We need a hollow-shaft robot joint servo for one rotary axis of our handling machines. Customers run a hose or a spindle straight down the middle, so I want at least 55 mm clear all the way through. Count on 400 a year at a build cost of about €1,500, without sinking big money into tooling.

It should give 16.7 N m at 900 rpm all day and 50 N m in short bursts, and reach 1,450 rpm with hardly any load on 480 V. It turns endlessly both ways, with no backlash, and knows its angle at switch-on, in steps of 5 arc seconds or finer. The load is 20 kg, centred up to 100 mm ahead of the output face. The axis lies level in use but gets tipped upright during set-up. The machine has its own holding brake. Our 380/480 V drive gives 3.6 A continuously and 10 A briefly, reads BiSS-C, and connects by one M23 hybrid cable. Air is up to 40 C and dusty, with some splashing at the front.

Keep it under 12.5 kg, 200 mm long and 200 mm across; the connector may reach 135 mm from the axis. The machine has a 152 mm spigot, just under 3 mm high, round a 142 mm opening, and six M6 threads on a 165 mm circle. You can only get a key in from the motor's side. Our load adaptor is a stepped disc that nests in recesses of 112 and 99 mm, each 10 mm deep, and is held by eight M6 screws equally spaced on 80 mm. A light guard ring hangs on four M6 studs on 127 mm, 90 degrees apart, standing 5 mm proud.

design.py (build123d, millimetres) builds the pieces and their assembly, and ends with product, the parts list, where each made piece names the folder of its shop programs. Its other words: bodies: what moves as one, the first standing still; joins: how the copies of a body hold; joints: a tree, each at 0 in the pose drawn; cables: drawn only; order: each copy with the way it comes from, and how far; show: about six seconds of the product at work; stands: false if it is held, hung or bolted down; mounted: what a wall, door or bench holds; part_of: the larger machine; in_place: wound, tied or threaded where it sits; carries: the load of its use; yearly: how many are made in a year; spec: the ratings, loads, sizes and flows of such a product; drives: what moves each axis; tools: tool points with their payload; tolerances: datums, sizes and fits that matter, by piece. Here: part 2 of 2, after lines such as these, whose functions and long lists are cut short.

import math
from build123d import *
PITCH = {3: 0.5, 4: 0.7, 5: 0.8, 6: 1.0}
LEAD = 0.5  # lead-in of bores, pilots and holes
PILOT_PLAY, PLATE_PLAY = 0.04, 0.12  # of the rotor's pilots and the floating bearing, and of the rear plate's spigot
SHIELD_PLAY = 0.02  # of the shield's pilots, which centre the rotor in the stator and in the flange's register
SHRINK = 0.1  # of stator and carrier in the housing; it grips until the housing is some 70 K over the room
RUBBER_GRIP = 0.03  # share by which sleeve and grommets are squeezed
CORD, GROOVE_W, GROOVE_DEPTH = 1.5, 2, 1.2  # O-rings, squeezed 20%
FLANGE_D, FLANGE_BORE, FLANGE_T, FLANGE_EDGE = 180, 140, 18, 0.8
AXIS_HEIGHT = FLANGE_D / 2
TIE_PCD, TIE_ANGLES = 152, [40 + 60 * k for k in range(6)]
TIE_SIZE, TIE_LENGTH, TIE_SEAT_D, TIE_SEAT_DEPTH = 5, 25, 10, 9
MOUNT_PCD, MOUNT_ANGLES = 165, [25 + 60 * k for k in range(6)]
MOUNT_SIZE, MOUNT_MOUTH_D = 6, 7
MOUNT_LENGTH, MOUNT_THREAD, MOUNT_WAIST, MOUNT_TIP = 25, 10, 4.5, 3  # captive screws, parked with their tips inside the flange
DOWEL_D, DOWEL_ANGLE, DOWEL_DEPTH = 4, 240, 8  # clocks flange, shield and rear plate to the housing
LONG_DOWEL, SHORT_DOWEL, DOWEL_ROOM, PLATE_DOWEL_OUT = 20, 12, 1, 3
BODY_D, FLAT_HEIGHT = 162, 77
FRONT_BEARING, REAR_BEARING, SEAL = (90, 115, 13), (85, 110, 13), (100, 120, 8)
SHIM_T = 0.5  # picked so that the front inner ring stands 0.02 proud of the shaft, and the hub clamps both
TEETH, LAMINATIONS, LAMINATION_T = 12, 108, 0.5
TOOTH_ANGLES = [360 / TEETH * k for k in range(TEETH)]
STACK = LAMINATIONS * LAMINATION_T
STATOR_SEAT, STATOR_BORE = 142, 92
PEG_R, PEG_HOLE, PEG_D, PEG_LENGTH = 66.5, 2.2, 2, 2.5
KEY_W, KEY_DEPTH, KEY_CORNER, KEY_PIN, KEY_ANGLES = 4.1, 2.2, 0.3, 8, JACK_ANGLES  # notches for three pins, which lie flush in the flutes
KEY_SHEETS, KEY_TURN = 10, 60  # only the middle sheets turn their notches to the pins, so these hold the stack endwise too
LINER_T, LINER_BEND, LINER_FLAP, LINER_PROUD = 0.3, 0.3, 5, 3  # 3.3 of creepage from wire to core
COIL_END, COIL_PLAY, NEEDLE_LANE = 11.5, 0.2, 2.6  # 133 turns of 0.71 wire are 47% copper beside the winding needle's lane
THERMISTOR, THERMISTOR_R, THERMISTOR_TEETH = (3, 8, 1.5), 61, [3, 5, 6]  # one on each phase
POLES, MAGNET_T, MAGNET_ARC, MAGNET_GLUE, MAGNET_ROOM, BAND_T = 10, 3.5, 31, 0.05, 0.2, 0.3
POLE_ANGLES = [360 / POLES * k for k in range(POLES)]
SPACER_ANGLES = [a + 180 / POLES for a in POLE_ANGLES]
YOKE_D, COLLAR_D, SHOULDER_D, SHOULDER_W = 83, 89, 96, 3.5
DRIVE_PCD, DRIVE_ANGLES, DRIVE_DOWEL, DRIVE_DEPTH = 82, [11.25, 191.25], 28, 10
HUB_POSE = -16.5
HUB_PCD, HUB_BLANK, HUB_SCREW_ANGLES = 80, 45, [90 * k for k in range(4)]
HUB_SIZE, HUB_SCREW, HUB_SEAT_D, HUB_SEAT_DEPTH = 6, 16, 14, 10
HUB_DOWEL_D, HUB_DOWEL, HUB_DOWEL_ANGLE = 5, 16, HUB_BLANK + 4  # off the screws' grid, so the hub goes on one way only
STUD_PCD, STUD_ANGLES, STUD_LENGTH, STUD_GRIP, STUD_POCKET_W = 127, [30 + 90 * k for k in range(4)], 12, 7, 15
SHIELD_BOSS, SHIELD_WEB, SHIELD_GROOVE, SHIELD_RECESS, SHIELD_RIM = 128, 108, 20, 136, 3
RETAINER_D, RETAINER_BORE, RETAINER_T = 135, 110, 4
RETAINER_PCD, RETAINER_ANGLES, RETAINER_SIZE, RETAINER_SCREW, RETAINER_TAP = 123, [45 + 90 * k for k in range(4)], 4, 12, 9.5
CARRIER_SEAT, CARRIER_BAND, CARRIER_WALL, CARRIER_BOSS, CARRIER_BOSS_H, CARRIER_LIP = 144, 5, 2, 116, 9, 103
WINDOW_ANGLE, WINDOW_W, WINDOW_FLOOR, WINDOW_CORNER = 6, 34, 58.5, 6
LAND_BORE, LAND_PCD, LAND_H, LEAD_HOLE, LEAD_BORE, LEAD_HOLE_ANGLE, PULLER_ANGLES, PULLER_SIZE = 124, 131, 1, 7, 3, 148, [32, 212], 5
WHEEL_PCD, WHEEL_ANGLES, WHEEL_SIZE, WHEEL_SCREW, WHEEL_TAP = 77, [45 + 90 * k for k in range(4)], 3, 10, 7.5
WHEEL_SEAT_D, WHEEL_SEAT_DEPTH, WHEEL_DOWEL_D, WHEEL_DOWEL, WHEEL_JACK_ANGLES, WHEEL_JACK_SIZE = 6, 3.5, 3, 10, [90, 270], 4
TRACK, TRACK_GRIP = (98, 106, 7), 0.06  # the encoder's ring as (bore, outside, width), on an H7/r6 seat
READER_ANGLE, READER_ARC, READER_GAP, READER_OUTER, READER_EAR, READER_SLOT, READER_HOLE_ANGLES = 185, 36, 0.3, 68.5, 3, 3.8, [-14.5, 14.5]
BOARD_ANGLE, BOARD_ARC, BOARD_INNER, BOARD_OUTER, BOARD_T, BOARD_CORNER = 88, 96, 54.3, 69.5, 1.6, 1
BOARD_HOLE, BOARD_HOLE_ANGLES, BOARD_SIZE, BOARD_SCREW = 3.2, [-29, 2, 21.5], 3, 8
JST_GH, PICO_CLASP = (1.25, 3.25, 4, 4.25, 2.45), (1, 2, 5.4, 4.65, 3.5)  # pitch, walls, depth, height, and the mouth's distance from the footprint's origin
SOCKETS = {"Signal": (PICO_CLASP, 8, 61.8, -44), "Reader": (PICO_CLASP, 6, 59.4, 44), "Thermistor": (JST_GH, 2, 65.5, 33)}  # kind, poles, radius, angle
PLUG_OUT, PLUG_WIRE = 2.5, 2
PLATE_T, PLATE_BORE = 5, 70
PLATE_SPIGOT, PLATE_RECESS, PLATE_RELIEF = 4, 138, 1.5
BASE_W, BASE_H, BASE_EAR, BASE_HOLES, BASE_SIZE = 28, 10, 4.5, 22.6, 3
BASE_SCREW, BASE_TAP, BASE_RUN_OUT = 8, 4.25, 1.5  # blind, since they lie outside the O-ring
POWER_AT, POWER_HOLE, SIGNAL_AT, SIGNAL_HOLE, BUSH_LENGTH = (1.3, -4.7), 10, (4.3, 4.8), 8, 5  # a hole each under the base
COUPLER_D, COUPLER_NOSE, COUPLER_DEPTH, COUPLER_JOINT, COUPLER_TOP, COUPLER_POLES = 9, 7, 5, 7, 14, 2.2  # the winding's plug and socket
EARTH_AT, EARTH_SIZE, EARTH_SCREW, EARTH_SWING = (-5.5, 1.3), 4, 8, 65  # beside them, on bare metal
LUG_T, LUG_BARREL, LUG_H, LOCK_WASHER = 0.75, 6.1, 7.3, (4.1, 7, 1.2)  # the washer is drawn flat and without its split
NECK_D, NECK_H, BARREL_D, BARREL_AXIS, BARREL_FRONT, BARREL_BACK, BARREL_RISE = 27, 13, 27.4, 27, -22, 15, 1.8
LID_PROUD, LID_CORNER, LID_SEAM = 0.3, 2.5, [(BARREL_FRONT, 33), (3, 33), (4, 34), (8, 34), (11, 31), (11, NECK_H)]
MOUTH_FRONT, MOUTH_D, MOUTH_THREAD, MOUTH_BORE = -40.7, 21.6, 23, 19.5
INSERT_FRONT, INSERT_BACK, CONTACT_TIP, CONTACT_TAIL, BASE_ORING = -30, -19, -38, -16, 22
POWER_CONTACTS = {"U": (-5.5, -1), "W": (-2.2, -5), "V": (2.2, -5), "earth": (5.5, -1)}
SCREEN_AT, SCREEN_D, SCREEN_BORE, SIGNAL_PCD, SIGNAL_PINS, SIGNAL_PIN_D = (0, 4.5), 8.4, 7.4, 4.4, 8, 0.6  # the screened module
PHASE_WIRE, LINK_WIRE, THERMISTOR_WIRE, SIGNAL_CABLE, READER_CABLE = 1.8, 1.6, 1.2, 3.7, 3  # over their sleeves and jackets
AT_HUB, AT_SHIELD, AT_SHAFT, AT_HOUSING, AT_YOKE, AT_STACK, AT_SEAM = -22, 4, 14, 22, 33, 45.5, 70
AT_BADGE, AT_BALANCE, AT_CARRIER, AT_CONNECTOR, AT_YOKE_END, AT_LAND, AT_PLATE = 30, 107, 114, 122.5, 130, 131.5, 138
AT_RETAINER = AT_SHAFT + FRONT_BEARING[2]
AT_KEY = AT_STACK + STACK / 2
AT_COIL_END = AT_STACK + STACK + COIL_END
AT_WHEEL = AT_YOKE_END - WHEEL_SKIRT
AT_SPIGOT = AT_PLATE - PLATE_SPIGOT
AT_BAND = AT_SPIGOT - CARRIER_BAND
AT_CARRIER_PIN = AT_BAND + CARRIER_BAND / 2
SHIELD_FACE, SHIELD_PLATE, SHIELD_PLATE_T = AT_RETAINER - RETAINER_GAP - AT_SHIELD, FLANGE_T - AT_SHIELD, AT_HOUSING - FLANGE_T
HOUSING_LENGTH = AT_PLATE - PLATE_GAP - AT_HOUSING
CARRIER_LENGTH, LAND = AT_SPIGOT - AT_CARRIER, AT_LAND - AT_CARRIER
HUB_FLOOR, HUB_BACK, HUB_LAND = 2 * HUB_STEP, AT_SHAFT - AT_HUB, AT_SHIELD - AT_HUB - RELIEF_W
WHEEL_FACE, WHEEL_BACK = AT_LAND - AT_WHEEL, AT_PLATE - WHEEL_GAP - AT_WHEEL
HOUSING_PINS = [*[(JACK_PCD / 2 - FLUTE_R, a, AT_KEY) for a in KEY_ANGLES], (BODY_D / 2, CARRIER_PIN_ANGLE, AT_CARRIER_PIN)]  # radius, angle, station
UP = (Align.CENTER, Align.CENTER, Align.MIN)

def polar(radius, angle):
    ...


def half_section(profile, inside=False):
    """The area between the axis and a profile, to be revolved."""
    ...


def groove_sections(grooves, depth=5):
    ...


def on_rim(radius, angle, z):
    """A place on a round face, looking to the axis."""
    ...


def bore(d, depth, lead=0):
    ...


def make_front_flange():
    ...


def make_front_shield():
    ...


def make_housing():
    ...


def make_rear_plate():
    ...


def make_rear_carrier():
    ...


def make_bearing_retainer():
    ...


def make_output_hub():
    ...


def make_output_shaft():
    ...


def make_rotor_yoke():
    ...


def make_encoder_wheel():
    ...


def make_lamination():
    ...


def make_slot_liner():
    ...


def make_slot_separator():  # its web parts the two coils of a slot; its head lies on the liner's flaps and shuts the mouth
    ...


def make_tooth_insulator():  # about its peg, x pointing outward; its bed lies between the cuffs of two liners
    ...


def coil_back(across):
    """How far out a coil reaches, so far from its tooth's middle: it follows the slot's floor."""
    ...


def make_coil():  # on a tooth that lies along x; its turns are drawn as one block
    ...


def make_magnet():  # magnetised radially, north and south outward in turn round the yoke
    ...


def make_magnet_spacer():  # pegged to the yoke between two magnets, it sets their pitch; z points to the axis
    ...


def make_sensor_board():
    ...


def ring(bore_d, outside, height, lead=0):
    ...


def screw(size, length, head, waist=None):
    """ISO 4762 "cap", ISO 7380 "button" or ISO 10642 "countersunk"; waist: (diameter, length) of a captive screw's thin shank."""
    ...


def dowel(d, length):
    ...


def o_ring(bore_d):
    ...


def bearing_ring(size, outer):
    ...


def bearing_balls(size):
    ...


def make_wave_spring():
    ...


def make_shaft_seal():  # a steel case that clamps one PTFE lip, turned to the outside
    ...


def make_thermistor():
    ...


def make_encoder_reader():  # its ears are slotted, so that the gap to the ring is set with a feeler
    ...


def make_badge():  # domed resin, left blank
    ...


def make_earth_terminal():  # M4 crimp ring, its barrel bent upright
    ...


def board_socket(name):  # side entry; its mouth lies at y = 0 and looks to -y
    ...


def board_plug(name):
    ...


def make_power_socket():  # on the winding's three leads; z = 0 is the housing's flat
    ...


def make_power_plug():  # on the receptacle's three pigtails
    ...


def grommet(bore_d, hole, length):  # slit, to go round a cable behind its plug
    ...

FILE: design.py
def make_connector_base():
    with BuildPart() as base:
        with BuildSketch():
            RectangleRounded(BASE_W, BASE_W, 2.5)
        extrude(amount=BASE_H)
        revolve(half_section([(1.5 * BASE_W, 0), (1.5 * BASE_W, BASE_EAR - 1), (BASE_W + 1, BASE_H)]), Axis.Z, mode=Mode.INTERSECT)
        Cylinder(NECK_D / 2 - 0.6, NECK_H, align=UP)
        with BuildSketch(Plane.XY.offset(BASE_EAR)):  # room for the screw heads
            with GridLocations(BASE_HOLES + 3.8, BASE_HOLES + 3.8, 2, 2):
                RectangleRounded(10, 10, 3)
        extrude(amount=NECK_H, mode=Mode.SUBTRACT)
        with GridLocations(BASE_HOLES, BASE_HOLES, 2, 2):
            bore(BASE_SIZE + 0.2, BASE_EAR)
        bore(MOUTH_BORE, NECK_H)
        revolve(groove_sections([(BASE_ORING - 0.5, 0, GROOVE_DEPTH)], GROOVE_W), Axis.Z, mode=Mode.SUBTRACT)
    return base.part


def across_barrel(x):
    return Plane.YZ.offset(x).shift_origin((x, 0, BARREL_AXIS))


def elbow_shell(proud=0):
    """The barrel, the neck and the strip down the back, with the barrel's bore."""
    with BuildPart() as shell:
        with BuildSketch(across_barrel(BARREL_FRONT)):
            Circle(BARREL_D / 2 + proud)
        with BuildSketch(across_barrel(BARREL_BACK)), Locations((0, BARREL_RISE / 2)):
            Ellipse(BARREL_D / 2 + proud, (BARREL_D + BARREL_RISE) / 2 + proud)
        loft()
        with BuildSketch():  # the round back
            Circle(BARREL_BACK - 0.4)
            Rectangle(2 * BARREL_D, 2 * BARREL_BACK, align=(Align.MAX, Align.CENTER))
        extrude(amount=2 * BARREL_AXIS, mode=Mode.INTERSECT)
        with Locations((0, 0, NECK_H)):
            Cylinder(NECK_D / 2, BARREL_AXIS - NECK_H, align=UP)
        with BuildSketch(Plane.YZ.offset(BARREL_BACK)) as strip:
            with Locations((0, NECK_H)):
                Rectangle(BARREL_D / 2, BARREL_D + BARREL_RISE, align=(Align.CENTER, Align.MIN))
            fillet(strip.vertices().group_by(Axis.Y)[-1], 6)
        extrude(amount=-7)
        with BuildSketch(across_barrel(BARREL_FRONT)):
            Circle(MOUTH_BORE / 2)
        extrude(amount=8 - BARREL_FRONT, mode=Mode.SUBTRACT)
    return shell.part


def lid_outline():
    with BuildSketch(Plane.XZ) as outline:
        Polygon(*LID_SEAM, (BARREL_D, NECK_H), (BARREL_D, 2 * BARREL_AXIS), (BARREL_FRONT, 2 * BARREL_AXIS), align=None)
    return outline.sketch


def make_connector_elbow():
    crest, root = MOUTH_THREAD / 2, MOUTH_D / 2
    thread = [p for k in range(8) for p in ((MOUTH_FRONT + 6.2 + k, root), (MOUTH_FRONT + 6.7 + k, crest))]  # M23 x 1
    with BuildPart() as elbow:
        with BuildSketch(Plane.XZ.shift_origin((0, 0, BARREL_AXIS))):
            Polygon((BARREL_FRONT, MOUTH_BORE / 2), (BARREL_FRONT, root + 0.2), (BARREL_FRONT - 3, root + 0.2), (BARREL_FRONT - 3.4, crest), (BARREL_FRONT - 4.2, crest),
                    (BARREL_FRONT - 4.5, root), *thread[::-1], (MOUTH_FRONT + 0.4, root), (MOUTH_FRONT, root - 0.4), (MOUTH_FRONT, MOUTH_BORE / 2), align=None)
        revolve(axis=Axis((0, 0, BARREL_AXIS), (1, 0, 0)))
        with Locations(*[(MOUTH_FRONT + 6, side * (root + 0.9), BARREL_AXIS) for side in (-1, 1)]):  # flats through the thread
            Box(8.1, 2, MOUTH_D, align=(Align.MIN, Align.CENTER, Align.CENTER), mode=Mode.SUBTRACT)
        add(elbow_shell())
        extrude(lid_outline(), BARREL_D, both=True, mode=Mode.SUBTRACT)
        with Locations(*[(BARREL_FRONT + 11, side * (BARREL_D / 2 + 0.2), BARREL_AXIS) for side in (-1, 1)]):  # finger flats
            Box(6.5, 2, BARREL_D / 2, mode=Mode.SUBTRACT)
        with Locations((0, 0, NECK_H)):
            bore(MOUTH_BORE - 0.5, BARREL_AXIS)
    return elbow.part


def make_connector_lid():
    with BuildPart() as lid:
        add(elbow_shell(LID_PROUD))
        extrude(lid_outline(), BARREL_D, both=True, mode=Mode.INTERSECT)
        with BuildSketch(Plane.XZ), Locations((BARREL_BACK, BARREL_AXIS + BARREL_D / 2 + BARREL_RISE + LID_PROUD)):  # the blend at its back
            RectangleRounded(2 * BARREL_D, 2 * BARREL_D, LID_CORNER, align=Align.MAX)
        extrude(amount=BARREL_D, both=True, mode=Mode.INTERSECT)
    return lid.part


def make_connector_insert():
    with BuildPart() as insert:
        with BuildSketch():
            Circle(MOUTH_BORE / 2)
            with Locations(*POWER_CONTACTS.values()):
                Circle(1, mode=Mode.SUBTRACT)
            with Locations(SCREEN_AT):
                Circle(SCREEN_D / 2, mode=Mode.SUBTRACT)
        extrude(amount=INSERT_BACK - INSERT_FRONT)
    return insert.part


def make_signal_insert():
    with BuildPart() as insert:
        with BuildSketch():
            Circle(SCREEN_BORE / 2)
            with PolarLocations(SIGNAL_PCD / 2, SIGNAL_PINS):
                Circle(SIGNAL_PIN_D / 2, mode=Mode.SUBTRACT)
        extrude(amount=INSERT_BACK - INSERT_FRONT)
    return insert.part


# Places


def station(y, angle=0):
    """The frame of a round piece whose front face lies y behind the flange's face."""
    return Location(Plane((0, y, AXIS_HEIGHT), x_dir=(0, 0, 1), z_dir=(0, 1, 0))) * Rot(0, 0, angle)


def places(pcd, angles, y, side=0, turn=0):
    return [station(y, a + turn) * Location((pcd / 2, 0, 0), (side, 0, 0)) for a in angles]


HEAD_TO_FRONT = 180
ON_FLAT = Pos(0, AT_CONNECTOR, AXIS_HEIGHT + FLAT_HEIGHT)
IN_MOUTH = ON_FLAT * Location(Plane.YZ.shift_origin((0, 0, BARREL_AXIS)))
IN_SCREEN = IN_MOUTH * Pos(*SCREEN_AT)
ON_BOARD = station(AT_LAND + BOARD_T, BOARD_ANGLE)
AT_SOCKET = {name: ON_BOARD * Rot(0, 0, angle) * Location((radius, 0, 0), (0, 0, 180 * (angle > 0))) * Pos(0, -kind[4]) for name, (kind, _, radius, angle) in SOCKETS.items()}
EARTH_TERMINAL = ON_FLAT * Pos(*EARTH_AT) * Rot(0, 0, EARTH_SWING)
SHEET_ANGLES = [0 if abs(k + 0.5 - LAMINATIONS / 2) < KEY_SHEETS / 2 else KEY_TURN for k in range(LAMINATIONS)]

if __name__ == "__main__":
    lamination, liner, separator, insulator, coil = make_lamination(), make_slot_liner(), make_slot_separator(), make_tooth_insulator(), make_coil()
    magnet, spacer, thermistor = make_magnet(), make_magnet_spacer(), make_thermistor()
    flange_screw, rear_screw = screw(TIE_SIZE, TIE_LENGTH, "cap"), screw(TIE_SIZE, TIE_LENGTH, "button")
    mounting_screw = screw(MOUNT_SIZE, MOUNT_LENGTH, "cap", (MOUNT_WAIST, MOUNT_LENGTH - MOUNT_THREAD))
    hub_screw, hub_stud = screw(HUB_SIZE, HUB_SCREW, "cap"), screw(HUB_SIZE, STUD_LENGTH, "cap")
    retainer_screw, wheel_screw = screw(RETAINER_SIZE, RETAINER_SCREW, "countersunk"), screw(WHEEL_SIZE, WHEEL_SCREW, "cap")
    board_screw, connector_screw = screw(BOARD_SIZE, BOARD_SCREW, "cap"), screw(BASE_SIZE, BASE_SCREW, "cap")
    stator_pin, short_dowel, drive_dowel = dowel(DOWEL_D, KEY_PIN), dowel(DOWEL_D, SHORT_DOWEL), dowel(DOWEL_D, DRIVE_DOWEL)
    power_contact, signal_contact = dowel(2, CONTACT_TAIL - CONTACT_TIP), dowel(SIGNAL_PIN_D, INSERT_BACK - CONTACT_TIP)
    assembly = Compound(children=[
        station(0) * make_front_flange(),  # Front flange-1
        station(AT_SHIELD) * make_front_shield(),  # Front shield-1
        station(AT_HOUSING) * make_housing(),  # Housing-1
        station(AT_CARRIER) * make_rear_carrier(),  # Rear carrier-1
        station(AT_SPIGOT) * make_rear_plate(),  # Rear plate-1
        station(AT_RETAINER) * make_bearing_retainer(),  # Bearing retainer-1
        *[station(AT_STACK + k * LAMINATION_T, a) * lamination for k, a in enumerate(SHEET_ANGLES)],  # Lamination
        *[station(AT_STACK - LINER_PROUD, a + 180 / TEETH) * liner for a in TOOTH_ANGLES],  # Slot liner
        *[at * insulator for at in places(2 * PEG_R, TOOTH_ANGLES, AT_STACK, HEAD_TO_FRONT) + places(2 * PEG_R, TOOTH_ANGLES, AT_STACK + STACK)],  # Tooth insulator
        *[station(AT_KEY, a) * coil for a in TOOTH_ANGLES],  # Coil
        *[station(AT_STACK - COIL_END, a + 180 / TEETH) * separator for a in TOOTH_ANGLES],  # Slot separator
        *[at * thermistor for at in places(2 * THERMISTOR_R, [TOOTH_ANGLES[k] for k in THERMISTOR_TEETH], AT_COIL_END)],  # Thermistor
        *[station(0) * on_rim(*pin) * stator_pin for pin in HOUSING_PINS[:-1]],  # Stator pin
        station(AT_HUB, HUB_POSE) * make_output_hub(),  # Output hub-1
        station(AT_SHAFT, HUB_POSE) * make_output_shaft(),  # Output shaft-1
        station(AT_YOKE, HUB_POSE) * make_rotor_yoke(),  # Rotor yoke-1
        *[station(AT_STACK, HUB_POSE + a) * magnet for a in POLE_ANGLES],  # Magnet
        *[station(0, HUB_POSE) * on_rim(YOKE_D / 2, a, AT_KEY) * spacer for a in SPACER_ANGLES],  # Magnet spacer
        station(AT_STACK) * ring(YOKE_D + 2 * MAGNET_T, YOKE_D + 2 * (MAGNET_T + BAND_T), STACK),  # Magnet band-1
        station(AT_WHEEL, HUB_POSE) * make_encoder_wheel(),  # Encoder wheel-1
        station(AT_LAND) * ring(*TRACK),  # Encoder ring-1
        station(AT_LAND, READER_ANGLE) * make_encoder_reader(),  # Encoder reader-1
        station(AT_RETAINER) * ring(FRONT_BEARING[0] + 0.1, SHOULDER_D, SHIM_T),  # Bearing shim-1
        station(AT_SHAFT) * bearing_ring(FRONT_BEARING, True),  # Front bearing outer ring-1
        station(AT_SHAFT) * bearing_ring(FRONT_BEARING, False),  # Front bearing inner ring-1
        station(AT_SHAFT) * bearing_balls(FRONT_BEARING),  # Front bearing balls-1
        station(AT_CARRIER) * bearing_ring(REAR_BEARING, True),  # Rear bearing outer ring-1
        station(AT_CARRIER) * bearing_ring(REAR_BEARING, False),  # Rear bearing inner ring-1
        station(AT_CARRIER) * bearing_balls(REAR_BEARING),  # Rear bearing balls-1
        station(AT_CARRIER + REAR_BEARING[2]) * make_wave_spring(),  # Wave spring-1
        station(AT_SHIELD) * make_shaft_seal(),  # Shaft seal-1
        station(AT_SHIELD + SHIELD_GROOVE + GROOVE_W / 2) * o_ring(FLANGE_BORE - 2 * CORD),  # Front O-ring-1
        station(AT_PLATE - GROOVE_W / 2) * o_ring(CARRIER_SEAT - 2 * CORD),  # Rear O-ring-1
        station(AT_LAND, BOARD_ANGLE) * make_sensor_board(),  # Sensor board-1
        AT_SOCKET["Signal"] * board_socket("Signal"),  # Signal socket-1
        AT_SOCKET["Signal"] * board_plug("Signal"),  # Signal plug-1
        AT_SOCKET["Reader"] * board_socket("Reader"),  # Reader socket-1
        AT_SOCKET["Reader"] * board_plug("Reader"),  # Reader plug-1
        AT_SOCKET["Thermistor"] * board_socket("Thermistor"),  # Thermistor socket-1
        AT_SOCKET["Thermistor"] * board_plug("Thermistor"),  # Thermistor plug-1
        EARTH_TERMINAL * make_earth_terminal(),  # Earth terminal-1
        EARTH_TERMINAL * Pos(0, 0, LUG_T) * ring(*LOCK_WASHER),  # Earth washer-1
        EARTH_TERMINAL * Pos(0, 0, LUG_T + LOCK_WASHER[2]) * screw(EARTH_SIZE, EARTH_SCREW, "cap"),  # Earth screw-1
        ON_FLAT * Pos(*POWER_AT, -BUSH_LENGTH) * ring(COUPLER_D * (1 - RUBBER_GRIP), POWER_HOLE * (1 + RUBBER_GRIP), BUSH_LENGTH),  # Lead sleeve-1
        ON_FLAT * Pos(*POWER_AT) * make_power_socket(),  # Power socket-1
        ON_FLAT * Pos(*POWER_AT) * make_power_plug(),  # Power plug-1
        ON_FLAT * Pos(*SIGNAL_AT, -BUSH_LENGTH) * grommet(SIGNAL_CABLE, SIGNAL_HOLE, BUSH_LENGTH),  # Signal grommet-1
        places(LAND_PCD, [LEAD_HOLE_ANGLE], AT_CARRIER + CARRIER_BOSS_H)[0] * grommet(LEAD_BORE, LEAD_HOLE, LAND - CARRIER_BOSS_H),  # Thermistor grommet-1
        ON_FLAT * make_connector_base(),  # Connector base-1
        ON_FLAT * make_connector_elbow(),  # Connector elbow-1
        ON_FLAT * make_connector_lid(),  # Connector lid-1
        ON_FLAT * Pos(0, 0, GROOVE_DEPTH / 2) * o_ring(BASE_ORING),  # Connector O-ring-1
        IN_MOUTH * Pos(0, 0, INSERT_FRONT) * make_connector_insert(),  # Connector insert-1
        *[IN_MOUTH * Pos(*at, CONTACT_TIP) * power_contact for at in POWER_CONTACTS.values()],  # Power contact
        IN_SCREEN * Pos(0, 0, CONTACT_TIP) * ring(SCREEN_BORE, SCREEN_D, INSERT_BACK - CONTACT_TIP),  # Signal screen-1
        IN_SCREEN * Pos(0, 0, INSERT_FRONT) * make_signal_insert(),  # Signal insert-1
        *[IN_SCREEN * at * Pos(0, 0, CONTACT_TIP) * signal_contact for at in PolarLocations(SIGNAL_PCD / 2, SIGNAL_PINS)],  # Signal contact
        Pos(0, AT_BADGE, AXIS_HEIGHT + FLAT_HEIGHT) * make_badge(),  # Badge-1
        *[at * flange_screw for at in places(TIE_PCD, TIE_ANGLES, TIE_SEAT_DEPTH, HEAD_TO_FRONT)],  # Flange screw
        *[at * rear_screw for at in places(TIE_PCD, TIE_ANGLES, AT_PLATE + PLATE_T)],  # Rear screw
        *[at * mounting_screw for at in places(MOUNT_PCD, MOUNT_ANGLES, MOUNT_TIP + MOUNT_LENGTH)],  # Mounting screw
        *[at * hub_screw for at in places(HUB_PCD, HUB_SCREW_ANGLES, AT_HUB + HUB_FLOOR + HUB_SEAT_DEPTH, HEAD_TO_FRONT, HUB_POSE)],  # Hub screw
        *[at * hub_stud for at in places(STUD_PCD, STUD_ANGLES, AT_HUB + STUD_GRIP, turn=HUB_POSE)],  # Hub stud
        *[at * retainer_screw for at in places(RETAINER_PCD, RETAINER_ANGLES, AT_RETAINER + RETAINER_T)],  # Retainer screw
        *[at * wheel_screw for at in places(WHEEL_PCD, WHEEL_ANGLES, AT_WHEEL + WHEEL_BACK - WHEEL_SEAT_DEPTH, turn=HUB_POSE)],  # Wheel screw
        *[at * board_screw for at in places(LAND_PCD, BOARD_HOLE_ANGLES, AT_LAND + BOARD_T, turn=BOARD_ANGLE)],  # Board screw
        *[at * board_screw for at in places(LAND_PCD, READER_HOLE_ANGLES, AT_LAND + READER_EAR, turn=READER_ANGLE)],  # Reader screw
        *[ON_FLAT * at * Pos(0, 0, BASE_EAR) * connector_screw for at in GridLocations(BASE_HOLES, BASE_HOLES, 2, 2)],  # Connector screw
        places(TIE_PCD, [DOWEL_ANGLE], AT_HOUSING + DOWEL_DEPTH - LONG_DOWEL)[0] * dowel(DOWEL_D, LONG_DOWEL),  # Flange dowel-1
        station(0) * on_rim(*HOUSING_PINS[-1]) * short_dowel,  # Carrier pin-1
        places(TIE_PCD, [DOWEL_ANGLE], AT_PLATE + PLATE_DOWEL_OUT - SHORT_DOWEL)[0] * short_dowel,  # Plate dowel-1
        *[at * drive_dowel for at in places(DRIVE_PCD, DRIVE_ANGLES, AT_SHAFT + DOWEL_ROOM / 2, turn=HUB_POSE)],  # Drive dowel
        places(HUB_PCD, [HUB_DOWEL_ANGLE], AT_SHAFT - HUB_DOWEL / 2, turn=HUB_POSE)[0] * dowel(HUB_DOWEL_D, HUB_DOWEL),  # Hub dowel-1
        places(WHEEL_PCD, [0], AT_YOKE_END - WHEEL_DOWEL / 2, turn=HUB_POSE)[0] * dowel(WHEEL_DOWEL_D, WHEEL_DOWEL),  # Wheel dowel-1
    ])


def copies(piece, count):
    return [f"{piece}-{k + 1}" for k in range(count)]


def made(folder, material, finish, **more):
    return {"folder": folder, "material": material, "finish": finish, **more}


def bought(name, material, finish, grams, **more):
    return {"bought": name, "material": material, "finish": finish, "grams": grams, **more}


FRONT, REAR, TOP, LEFT = [0, -1, 0], [0, 1, 0], [0, 0, 1], [-1, 0, 0]


def put(names, way, travel):
    return {"put": [names] if isinstance(names, str) else names, "from": way, "travel": travel}


def bearing_parts(which):
    return [f"{which} bearing {part}-1" for part in ("outer ring", "inner ring", "balls")]


# Close sizes: the pilots that centre the rotor, and the three lengths that set the plate's grip on the carrier
PILOT_POSITION, CLAMP_BAND = 0.03, 0.03
SHIELD_PILOTS = [[(FLANGE_BORE - SHIELD_PLAY) / 2, 0, z] for z in (SHIELD_PLATE - 1, SHIELD_GROOVE - 1, SHIELD_GROOVE + GROOVE_W + 1)]
CLAMP_R = (STATOR_SEAT + CARRIER_SEAT) / 4
TOLERANCES = {
    "Front shield": {"datums": [[TIE_PCD / 2, 0, SHIELD_PLATE + SHIELD_PLATE_T], SHIELD_PILOTS[1]],
                     "features": [{"at": at, "size": "js6", "position": PILOT_POSITION} for at in SHIELD_PILOTS]},
    "Housing": {"datums": [[TIE_PCD / 2, 0, HOUSING_LENGTH], [STATOR_SEAT / 2, 0, AT_KEY - AT_HOUSING]],
                "features": [{"at": [FLANGE_BORE / 2, 0, SHIELD_PLATE_T], "size": "H7", "position": PILOT_POSITION},
                             {"at": [CLAMP_R, 0, AT_BAND - AT_HOUSING], "place": CLAMP_BAND}]},
    "Rear carrier": {"datums": [[-CLAMP_R, 0, AT_BAND - AT_CARRIER], [-(CARRIER_SEAT + SHRINK) / 2, 0, AT_CARRIER_PIN - AT_CARRIER]],
                     "features": [{"at": [-CLAMP_R, 0, CARRIER_LENGTH], "place": CLAMP_BAND}]},
    "Rear plate": {"datums": [[TIE_PCD / 2, 0, PLATE_SPIGOT], [(CARRIER_SEAT - PLATE_PLAY) / 2, 0, 2 * LEAD]],
                   "features": [{"at": [CLAMP_R - LEAD, 0, 0], "place": CLAMP_BAND}]},
}


# Wiring. A way is a list of [body, point, direction].


def spot(radius, angle, y):
    up, across = polar(radius, angle)
    return Vector(across, y, AXIS_HEIGHT + up)


def outward(angle):
    return spot(1, angle, 0) - spot(0, 0, 0)


def step(point, direction):
    return ["frame", [round(v, 2) for v in point], [round(v, 3) for v in Vector(direction).normalized()]]


def cable(d, finish, corners):
    """Straight runs between the corners, each of which is rounded."""
    runs = [(b - a).normalized() for a, b in zip(corners, corners[1:])]
    way = [step(corners[0], runs[0])]
    for corner, into, out in zip(corners[1:], runs, runs[1:]):
        setback = BEND * d * math.tan(math.radians(into.get_angle(out) / 2))
        way += [step(corner - into * setback, into), step(corner + out * setback, out)]
    return {"d": d, "finish": finish, "through": way + [step(corners[-1], runs[-1])]}


def round_the_axis(radius, start, end, y):
    count = math.ceil(abs(end - start) / 12)
    return [spot(radius, start + (end - start) * k / count, y) for k in range(count + 1)]


def over_flat(x, y, height):
    return (ON_FLAT * Pos(x, y, height)).position


def behind_plug(name, distance=0, across=0):
    return (AT_SOCKET[name] * Pos(across, -PLUG_OUT - distance, PLUG_WIRE)).position


def link(start, end, layer=0):
    """A sleeved wire from the coil on one tooth to that on another, behind the stator's yoke and in a layer of its own."""
    first, last, sense, y = 360 / TEETH * start, 360 / TEETH * end, math.copysign(1, end - start), AT_LINKS + layer * LINK_PITCH
    ends = [spot(coil_back(LINK_ACROSS), a, y) + outward(a + side * 90) * LINK_ACROSS for a, side in ((first, sense), (last, -sense))]
    between = round_the_axis(LINK_R, first + sense * 180 / TEETH, last - sense * 180 / TEETH, y) if layer else [spot(LINK_R, (first + last) / 2, y)]
    return cable(LINK_WIRE, "white plastic", [ends[0], *between, ends[1]])


def pigtail(contact, colour, x, y, height):
    """From a contact's tail round the elbow, and down to that height over the flat."""
    tail = (IN_MOUTH * Pos(*POWER_CONTACTS[contact], CONTACT_TAIL)).position
    return cable(PHASE_WIRE, colour, [tail, over_flat(x, y, BARREL_AXIS + POWER_CONTACTS[contact][1]), over_flat(x, y, height)])


def phase(contact, colour, pole_angle, tooth):
    """The pigtail to the power plug, and the lead from the socket round behind the coils to the first of its phase."""
    x, y, _ = Vector(POWER_AT) + Vector(polar(COUPLER_POLES, pole_angle))
    angle, sense = 360 / TEETH * tooth, math.copysign(1, tooth)
    behind = round_the_axis(LEAD_R, sense * 12, angle - sense * 8, AT_CONNECTOR + y)
    lead = [over_flat(x, y, -BUSH_LENGTH), over_flat(x, y, LEAD_R - FLAT_HEIGHT), *behind, spot(THERMISTOR_R, angle, AT_COIL_END)]
    return [pigtail(contact, colour, x, y, COUPLER_TOP), cable(PHASE_WIRE, colour, lead)]


def signal_cable():
    """From the screened module through its grommet and the carrier's window to the board."""
    tail, plug = (IN_SCREEN * Pos(0, 0, INSERT_BACK)).position, behind_plug("Signal")
    radius = SOCKETS["Signal"][2]
    down = [over_flat(*SIGNAL_AT, height) for height in (BARREL_AXIS + SCREEN_AT[1], radius - FLAT_HEIGHT)]
    return cable(SIGNAL_CABLE, "dark grey plastic", [tail, *down, spot(radius + 1, WINDOW_ANGLE + 17, plug.Y), behind_plug("Signal", 5), plug])


def reader_cable():
    radius, start, plug = SOCKETS["Reader"][2], READER_ANGLE - READER_ARC / 2, behind_plug("Reader")
    return cable(READER_CABLE, "black plastic", [*round_the_axis(radius, start, LEAD_HOLE_ANGLE, plug.Y), behind_plug("Reader", 4), plug])


def thermistor_leads():
    """The three thermistors in series; both ends curl back and go through the carrier to their plug."""
    low, high, reach = AT_COIL_END + THERMISTOR[2] / 2, AT_COIL_END + THERMISTOR_CURL, math.degrees(THERMISTOR[1] / 2 / THERMISTOR_R)
    angles = [TOOTH_ANGLES[k] for k in THERMISTOR_TEETH]
    ways = [round_the_axis(THERMISTOR_R, a + reach, b - reach, low) for a, b in zip(angles, angles[1:])]
    for angle, side in ((angles[0], -1), (angles[-1], 1)):
        across, curl = side * JST_GH[0] / 2, angle + side * 2.2 * reach
        radius, plug = LAND_PCD / 2 - across, behind_plug("Thermistor", 0, across)
        ways.append([spot(THERMISTOR_R, angle + side * reach, low), spot(THERMISTOR_R, curl, low), *round_the_axis(radius, curl, LEAD_HOLE_ANGLE, high),
                     *round_the_axis(radius, LEAD_HOLE_ANGLE, LEAD_HOLE_ANGLE - 16, plug.Y), plug])
    return [cable(THERMISTOR_WIRE, "white plastic", way) for way in ways]


BEND = 3.1  # radius of a cable's bends, in diameters
LINK_R, LINK_ACROSS, LINK_PITCH, LEAD_R, THERMISTOR_CURL = 68, 10.5, 1.7, 65, 8.2
AT_LINKS = AT_STACK + STACK + LINER_PROUD + 0.9

FRONT_BEARING_NAME = "thin section ball bearing 61818-2RZ/C3, 90 x 115 x 13, 19.5 kN"
REAR_BEARING_NAME = "thin section ball bearing 61817-2RZ/C3, 85 x 110 x 13, 19.5 kN"
RECEPTACLE = "angled M23 hybrid receptacle with lid, 3 + earth 630 V 30 A, 8 signal contacts in a screen of their own, IP67"
COUPLER = "in-line plug and socket, 3 poles, keyed and latched, 630 V 12 A, 150 C"
SIGNAL_PAIR, READER_PAIR = [f"Molex Pico-Clasp socket and plug, {SOCKETS[name][1]} poles, keyed, 1 A" for name in ("Signal", "Reader")]
THERMISTOR_PAIR = "JST GH socket and plug, 2 poles, keyed, 1 A"
STACKED, LINERS, SEPARATORS, INSULATORS = copies("Lamination", LAMINATIONS), copies("Slot liner", TEETH), copies("Slot separator", TEETH), copies("Tooth insulator", 2 * TEETH)

MAGNETS, SPACERS, THERMISTORS = copies("Magnet", POLES), copies("Magnet spacer", POLES), copies("Thermistor", len(THERMISTOR_TEETH))
WALL_PINS = [*copies("Stator pin", len(KEY_ANGLES)), "Carrier pin-1"]
ROTOR = ["Output hub-1", "Output shaft-1", "Rotor yoke-1", "Magnet band-1", "Encoder wheel-1", "Encoder ring-1", "Front bearing inner ring-1", "Rear bearing inner ring-1",
         "Bearing shim-1", "Hub dowel-1", "Wheel dowel-1", *copies("Drive dowel", 2), *MAGNETS, *SPACERS, *copies("Hub screw", 4), *copies("Hub stud", 4), *copies("Wheel screw", 4)]

product = {
    "name": "Hollow-shaft direct-drive servo joint, 158 frame, 17 N m",
    "yearly": 400,
    "pieces": {
        "Front flange": made("front_flange", "aluminium 6061-T6", "aluminium"),
        "Front shield": made("front_shield", "structural steel S355", "blackened steel"),
        "Housing": made("housing", "aluminium 6063-T6", "#3c3c3b paint"),
        "Rear carrier": made("rear_carrier", "structural steel S355", "blackened steel"),
        "Rear plate": made("rear_plate", "aluminium 6061-T6", "aluminium"),
        "Bearing retainer": made("bearing_retainer", "structural steel S355", "zinc steel"),
        "Lamination": made("lamination", "electrical steel M400-50A", "steel"),
        "Slot liner": made("slot_liner", "PET", "#e8e0c8 plastic"),
        "Slot separator": made("slot_separator", "PPS-GF40", "#8a6a3c plastic"),
        "Tooth insulator": made("tooth_insulator", "PPS-GF40", "black plastic"),
        "Output hub": made("output_hub", "steel C45", "blackened steel"),
        "Output shaft": made("output_shaft", "steel C45", "steel"),
        "Rotor yoke": made("rotor_yoke", "structural steel S355", "steel"),
        "Magnet spacer": made("magnet_spacer", "PPS-GF40", "black plastic"),
        "Encoder wheel": made("encoder_wheel", "steel C45", "blackened steel"),
        "Sensor board": made("sensor_board", "FR4", "green"),
        "Coil": bought("enamelled copper winding wire 0.71 mm, grade 2, class H, for inverters, 133 turns, in trickle resin", "copper", "copper", 84),
        "Thermistor": bought("PTC thermistor 150 C, one of a triplet to DIN 44082, body and leads in reinforced insulation for 4 kV", "epoxy", "white plastic", 0.1),
        "Magnet": bought("arc magnet NdFeB N45SH, R45 x R41.5 x 54, 31 degrees", "neodymium", "nickel", 32.7),
        "Magnet band": bought("glass-fibre banding tape 0.3 mm, resin impregnated, class H", "glass fibre", "#d8cf9a plastic", 8.5),
        "Encoder ring": bought("absolute magnetic encoder ring 98 x 106 x 7, coded on its rim, steel backed", "stainless steel", "#3a3230 plastic", 58),
        "Encoder reader": bought("absolute encoder read head for a 106 ring, 20 bit a turn, BiSS-C, 5 V 0.13 A, gap 0.1 to 0.5, 115 C, with its lead", "aluminium", "#20303c anodised", 8),
        "Front bearing outer ring": bought(FRONT_BEARING_NAME, "bearing steel", "ground steel", 135),
        "Front bearing inner ring": bought(FRONT_BEARING_NAME, "bearing steel", "ground steel", 100),
        "Front bearing balls": bought(FRONT_BEARING_NAME, "bearing steel", "steel", 40),
        "Rear bearing outer ring": bought(REAR_BEARING_NAME, "bearing steel", "ground steel", 130),
        "Rear bearing inner ring": bought(REAR_BEARING_NAME, "bearing steel", "ground steel", 95),
        "Rear bearing balls": bought(REAR_BEARING_NAME, "bearing steel", "steel", 40),
        "Bearing shim": bought("precision shim ring 90 x 96, from a set of 0.4 to 0.8 in steps of 0.02", "spring steel", "bright steel", 3.4),
        "Wave spring": bought("wave spring washer for bearing 61817, 109.5 x 103.5 x 0.8 as fitted, free height 4, 300 N at 2", "spring steel", "bright steel", 6.3),
        "Shaft seal": bought("springless PTFE lip seal 100 x 120 x 8 in a stainless case, for dry running to 20 m/s", "PTFE", "black plastic", 60),
        "Front O-ring": {"bought": "ORING 137x1.5", "material": "rubber FKM"},
        "Rear O-ring": {"bought": "ORING 141x1.5", "material": "rubber FKM"},
        "Connector O-ring": {"bought": "ORING 22x1.5", "material": "rubber FKM"},
        "Connector base": bought(RECEPTACLE, "zinc", "nickel", 28),
        "Connector elbow": bought(RECEPTACLE, "zinc", "nickel", 60),
        "Connector lid": bought(RECEPTACLE, "zinc", "nickel", 25),
        "Connector insert": bought(RECEPTACLE, "PA6-GF30 V0", "black plastic", 3.5),
        "Power contact": bought(RECEPTACLE, "brass", "gold", 0.6),
        "Signal screen": bought(RECEPTACLE, "brass", "nickel", 2),
        "Signal insert": bought(RECEPTACLE, "PA6-GF30 V0", "black plastic", 0.6),
        "Signal contact": bought(RECEPTACLE, "brass", "gold", 0.05),
        "Power socket": bought(COUPLER, "PPS-GF40", "black plastic", 1.5),
        "Power plug": bought(COUPLER, "PPS-GF40", "black plastic", 1.5),
        "Signal socket": bought(SIGNAL_PAIR, "PA6", "#eee6d2 plastic", 0.25),
        "Signal plug": bought(SIGNAL_PAIR, "PA6", "white plastic", 0.2),
        "Reader socket": bought(READER_PAIR, "PA6", "#eee6d2 plastic", 0.2),
        "Reader plug": bought(READER_PAIR, "PA6", "white plastic", 0.15),
        "Thermistor socket": bought(THERMISTOR_PAIR, "PA6", "#eee6d2 plastic", 0.15),
        "Thermistor plug": bought(THERMISTOR_PAIR, "PA6", "white plastic", 0.1),
        "Earth terminal": bought("crimp ring terminal M4, bare, angled, 0.5-1.5 mm2", "copper", "tin", 0.6),
        "Earth washer": bought("spring lock washer M4, DIN 7980, square section, 4.1 x 7 x 1.2", "spring steel", "zinc steel", 0.2),
        "Earth screw": {"bought": "ISO4762 M4x8", "finish": "zinc steel"},
        "Lead sleeve": bought("silicone sleeve, wall 0.6, for a 9 plug in a 10 hole, class H", "silicone", "#b8482c rubber", 0.1),
        "Signal grommet": bought("slit cable grommet for a 3.7 cable in an 8 hole", "silicone", "black rubber", 0.2),
        "Thermistor grommet": bought("slit cable grommet, bore 3, for a 7 hole", "silicone", "black rubber", 0.3),
        "Badge": bought("self-adhesive domed label 17 x 50, blank", "polyurethane", "#2c2c2c plastic", 1.3),
        "Flange screw": {"bought": "ISO4762 M5x25", "finish": "blackened steel"},
        "Rear screw": {"bought": "ISO7380 M5x25", "finish": "zinc steel"},
        "Mounting screw": bought("captive socket screw DIN 7964 M6x25", "steel", "zinc steel", 6, hosted=True,
                                 threads=[{"male": True, "d": MOUNT_SIZE, "pitch": PITCH[MOUNT_SIZE], "from": [0, 0, MOUNT_THREAD - MOUNT_LENGTH], "to": [0, 0, -MOUNT_LENGTH]}]),
        "Hub screw": {"bought": "ISO4762 M6x16", "finish": "zinc steel"},
        "Hub stud": {"bought": "ISO4762 M6x12", "finish": "zinc steel"},
        "Retainer screw": {"bought": "ISO10642 M4x12"},
        "Wheel screw": {"bought": "ISO4762 M3x10"},
        "Board screw": {"bought": "ISO4762 M3x8"},
        "Reader screw": {"bought": "ISO4762 M3x8"},
        "Connector screw": {"bought": "ISO4762 M3x8", "finish": "zinc steel"},
        "Stator pin": {"bought": "ISO2338 4x8"},
        "Carrier pin": {"bought": "ISO2338 4x12"},
        "Flange dowel": {"bought": "ISO2338 4x20"},
        "Plate dowel": {"bought": "ISO2338 4x12"},
        "Drive dowel": {"bought": "ISO2338 4x28"},
        "Hub dowel": {"bought": "ISO2338 5x16"},
        "Wheel dowel": {"bought": "ISO2338 3x10"},
    },
    "bodies": {"frame": ["Housing-1"], "rotor": ROTOR},
    "joints": [{"name": "axis 1", "type": "hinge", "on": "frame", "moves": "rotor", "at": [0, AT_SHAFT, AXIS_HEIGHT], "axis": [0, 1, 0]}],
    # 327 V per 1,000 rpm and 5.34 N m/A: the rated torque at 900 rpm takes 350 V; the top speed is reached on 480 V only, with little load.
    "drives": [{"joint": "axis 1", "by": ["Coil-1", "Magnet-1"], "rated": 16.7, "peak": 50, "speed": 8700, "brake": False}],
    "tools": [{"on": "Output hub-1", "at": [0, AT_HUB, AXIS_HEIGHT], "payload_kg": 20}],
    "joins": [
        *[[a, b, "glue"] for a, b in zip(STACKED, STACKED[1:])],  # bonding varnish
        *[[name, "Housing-1", "press"] for name in STACKED[5::11]],
        *[[name, STACKED[0], "glue"] for name in INSULATORS[:TEETH]],  # trickle resin
        *[[name, STACKED[-1], "glue"] for name in INSULATORS[TEETH:]],
        *[[f"Coil-{k % TEETH + 1}", name, "tie"] for k, name in enumerate(INSULATORS)],
        *[[name, f"Coil-{k + 1}", "glue"] for k, name in enumerate(LINERS)],
        *[[name, liner, "glue"] for name, liner in zip(SEPARATORS, LINERS)],
        *[[name, f"Coil-{k + 1}", "glue"] for name, k in zip(THERMISTORS, THERMISTOR_TEETH)],
        *[[name, "Rotor yoke-1", "glue"] for name in MAGNETS + SPACERS],
        *[["Magnet band-1", name, "glue"] for name in MAGNETS],
        ["Output shaft-1", "Rotor yoke-1", "press"],
        ["Front bearing inner ring-1", "Output shaft-1", "press"],
        ["Rear bearing inner ring-1", "Rotor yoke-1", "press"],
        ["Encoder ring-1", "Encoder wheel-1", "press"],  # with retaining compound
        ["Shaft seal-1", "Front shield-1", "press"],
        ["Rear carrier-1", "Housing-1", "press"],  # the shrink fit centres it, the pin clocks it, and the rear plate clamps it, hot or cold
        *[[name, "Housing-1", "press"] for name in ("Lead sleeve-1", "Signal grommet-1", *WALL_PINS)],
        ["Power socket-1", "Lead sleeve-1", "press"],
        ["Thermistor grommet-1", "Rear carrier-1", "press"],
        # The dowels are a drive fit, m6 in H7, and the floors of their holes keep them in
        *[[name, "Housing-1", "press"] for name in ("Flange dowel-1", "Plate dowel-1")],
        *[[name, "Output shaft-1", "press"] for name in ["Hub dowel-1", *copies("Drive dowel", 2)]],
        ["Wheel dowel-1", "Rotor yoke-1", "press"],
        *[[f"{name} socket-1", "Sensor board-1", "solder"] for name in SOCKETS],
        ["Badge-1", "Housing-1", "glue"],
    ],
    # Supply: the drive stands in a cabinet of its own, with the fuses and the overload and winding-temperature trips;
    # its safe-torque-off input is the stop circuit. There is no brake and no fan.
    #   U, V, W   380/480 V from the drive, 3.2 A at stall, 10 A peak: power contacts, 1 mm2 pigtails, power plug and socket, 1 mm2 leads,
    #             four coils in series a phase, star; coils on even teeth are wound clockwise and those on odd teeth anticlockwise;
    #             leads and links are sleeved, and laced to the coil ends
    #   earth     power contact, 1 mm2 lead, ring terminal under a screw of its own in the housing
    #   The rest runs in one screened cable of four twisted pairs, jacketed for 600 V, from the screened module to plug J1 of the sensor board:
    #   8 V, 0 V  from the drive's encoder port, 0.15 A; the board clamps and filters it, and gives 5 V to the encoder's reader at plug J3
    #   BiSS-C    clock and data pairs, the absolute angle in 20 bits: from J1 past the board's surge clamps to J3
    #   PTC       three thermistors in series, one on each phase: plug J2, then J1, to the drive's thermistor input
    "cables": [
        *phase("U", "brown plastic", -60, 1), *phase("V", "black plastic", 60, 2), *phase("W", "grey plastic", 180, -2),
        *[link(k, k + 1) for k in range(0, TEETH, 2)],  # pairs of neighbouring coils
        link(0, -6, 1), link(3, 9, 2), link(11, 5, 3),  # on to the opposite pairs
        link(4, 7, 4), link(7, 8),  # star
        pigtail("earth", "green plastic", *tuple(Vector(EARTH_AT) + Vector(polar(LUG_BARREL, EARTH_SWING)))[:2], LUG_H),
        signal_cable(), reader_cable(), *thermistor_leads(),
    ],
    # The screws of hub, studs, wheel, reader and retainer go in with threadlocker; the faces under hub and wheel get anaerobic sealant.
    # The wound stator is trickled with resin and surge tested. The housing is at 120 C when it and the carrier go in.
    # Balancing: the banded rotor is spun with its own hub and wheel, and trimmed to G2.5 by further drilling in rim and collar.
    # The rotor goes in on a guiding fixture, against the magnets' pull. A dab of grease keeps the wave spring in the carrier.
    # Phasing: before the plate goes on, the reader's gap is set with a feeler, 2 A from U to V and W pulls the rotor onto a pole,
    # and that angle is stored in the reader as its zero. Then the labyrinth is packed with grease.
    "order": [
        {"group": "stator", "steps": [
            {"put": STACKED[:1]}, *[put(name, REAR, 5) for name in STACKED[1:]],
            put(LINERS, REAR, 65), put(INSULATORS[:TEETH], FRONT, 10), put(INSULATORS[TEETH:], REAR, 10),
            {"put": copies("Coil", TEETH), "in_place": "wound"}, put(SEPARATORS, REAR, 85), put(THERMISTORS, REAR, 10)]},
        {"group": "shield", "steps": [{"put": ["Front shield-1"]}, put("Shaft seal-1", FRONT, 15), put("Front O-ring-1", REAR, 10)]},
        {"group": "rotor", "steps": [
            {"put": ["Output shaft-1"]}, put(copies("Drive dowel", 2), FRONT, 32), put("Rotor yoke-1", REAR, 45), put("Hub dowel-1", FRONT, 15), put("Wheel dowel-1", REAR, 10),
            *[put(name, list(outward(HUB_POSE + a)), 10) for name, a in zip(SPACERS + MAGNETS, SPACER_ANGLES + POLE_ANGLES)],
            {"put": ["Magnet band-1"], "in_place": "wound"}, put("Bearing shim-1", FRONT, 25),
            put(bearing_parts("Front"), FRONT, 25), put("@shield", FRONT, 30), put("Bearing retainer-1", REAR, 115), put(copies("Retainer screw", 4), REAR, 15)]},
        {"group": "carrier", "steps": [{"put": ["Rear carrier-1"]}, put("Wave spring-1", FRONT, 20)]},
        {"group": "board", "steps": [{"put": ["Sensor board-1"]}, put([f"{name} socket-1" for name in SOCKETS], REAR, 10)]},
        {"group": "wheel", "steps": [{"put": ["Encoder wheel-1"]}, put("Encoder ring-1", REAR, 15)]},
        {"group": "plate", "steps": [{"put": ["Rear plate-1"]}, put("Rear O-ring-1", FRONT, 10)]},
        {"group": "elbow", "steps": [
            {"put": ["Connector elbow-1"]}, put("Connector insert-1", LEFT, 25), put("Signal screen-1", LEFT, 25), put("Signal insert-1", LEFT, 25),
            put(copies("Power contact", 4) + copies("Signal contact", SIGNAL_PINS), LEFT, 30)]},
        {"group": "hub", "steps": [{"put": ["Output hub-1"]}, put(copies("Hub stud", 4), REAR, 45)]},
        {"put": ["Housing-1"]}, put("Flange dowel-1", FRONT, 15), put("Plate dowel-1", REAR, 15),
        put("@stator", REAR, 115), *[put(name, list(outward(angle)), 15) for name, (_, angle, _) in zip(WALL_PINS, HOUSING_PINS)],
        {"put": ["Power socket-1"], "path": [[0, 0, -14], [0, 30, 0]]}, put("Lead sleeve-1", TOP, 15),
        put("@rotor", FRONT, 135), put("Front flange-1", FRONT, 25), put(copies("Flange screw", 6), FRONT, 40),
        put(bearing_parts("Rear"), REAR, 40), put("@carrier", REAR, 35), put("Thermistor grommet-1", REAR, 20),
        put("@board", REAR, 20), put(copies("Board screw", 3), REAR, 20),
        put("Signal grommet-1", TOP, 10), put("Earth terminal-1", TOP, 10), put("Earth washer-1", TOP, 10), put("Earth screw-1", TOP, 15),
        put("Connector O-ring-1", TOP, 10), put("Connector base-1", TOP, 15), put(copies("Connector screw", 4), TOP, 15),
        put("@elbow", TOP, 20), put("Power plug-1", TOP, 45), put("Connector lid-1", TOP, 35),
        put("@wheel", REAR, 25), put(copies("Wheel screw", 4), REAR, 25), put("Encoder reader-1", REAR, 15), put(copies("Reader screw", 2), REAR, 20),
        *[{"put": [f"{name} plug-1"], "path": [list(behind_plug(name, kind[2] - 0.5) - behind_plug(name)), [0, 15, 0]]} for name, (kind, *_) in SOCKETS.items()],
        put("@plate", REAR, 15), put(copies("Rear screw", 6), REAR, 30),
        put("@hub", FRONT, 35), put(copies("Hub screw", 4), FRONT, 55),
        put(copies("Mounting screw", 6), REAR, 145), put("Badge-1", TOP, 20),
    ],
    "show": [{"move": {"axis 1": 90}, "seconds": 1}, {"move": {"axis 1": -90}, "seconds": 1.5}, {"move": {"axis 1": 720}, "seconds": 3.5, "steady": True}],
    "tolerances": TOLERANCES,
    "part_of": "robot or machine axis",
    "stands": False,
    "mounted": ["Front flange-1"],
    "carries": [{"on": ["Output hub-1"], "newtons": 200}],
    "spec": {"grams": 11300, "volts": 480, "watts": 1570, "loads": [{"joint": "axis 1", "newton_metres": 50}], "mates": [["Front flange-1", "PCD 165"], ["Output hub-1", "PCD 80"]]},
}
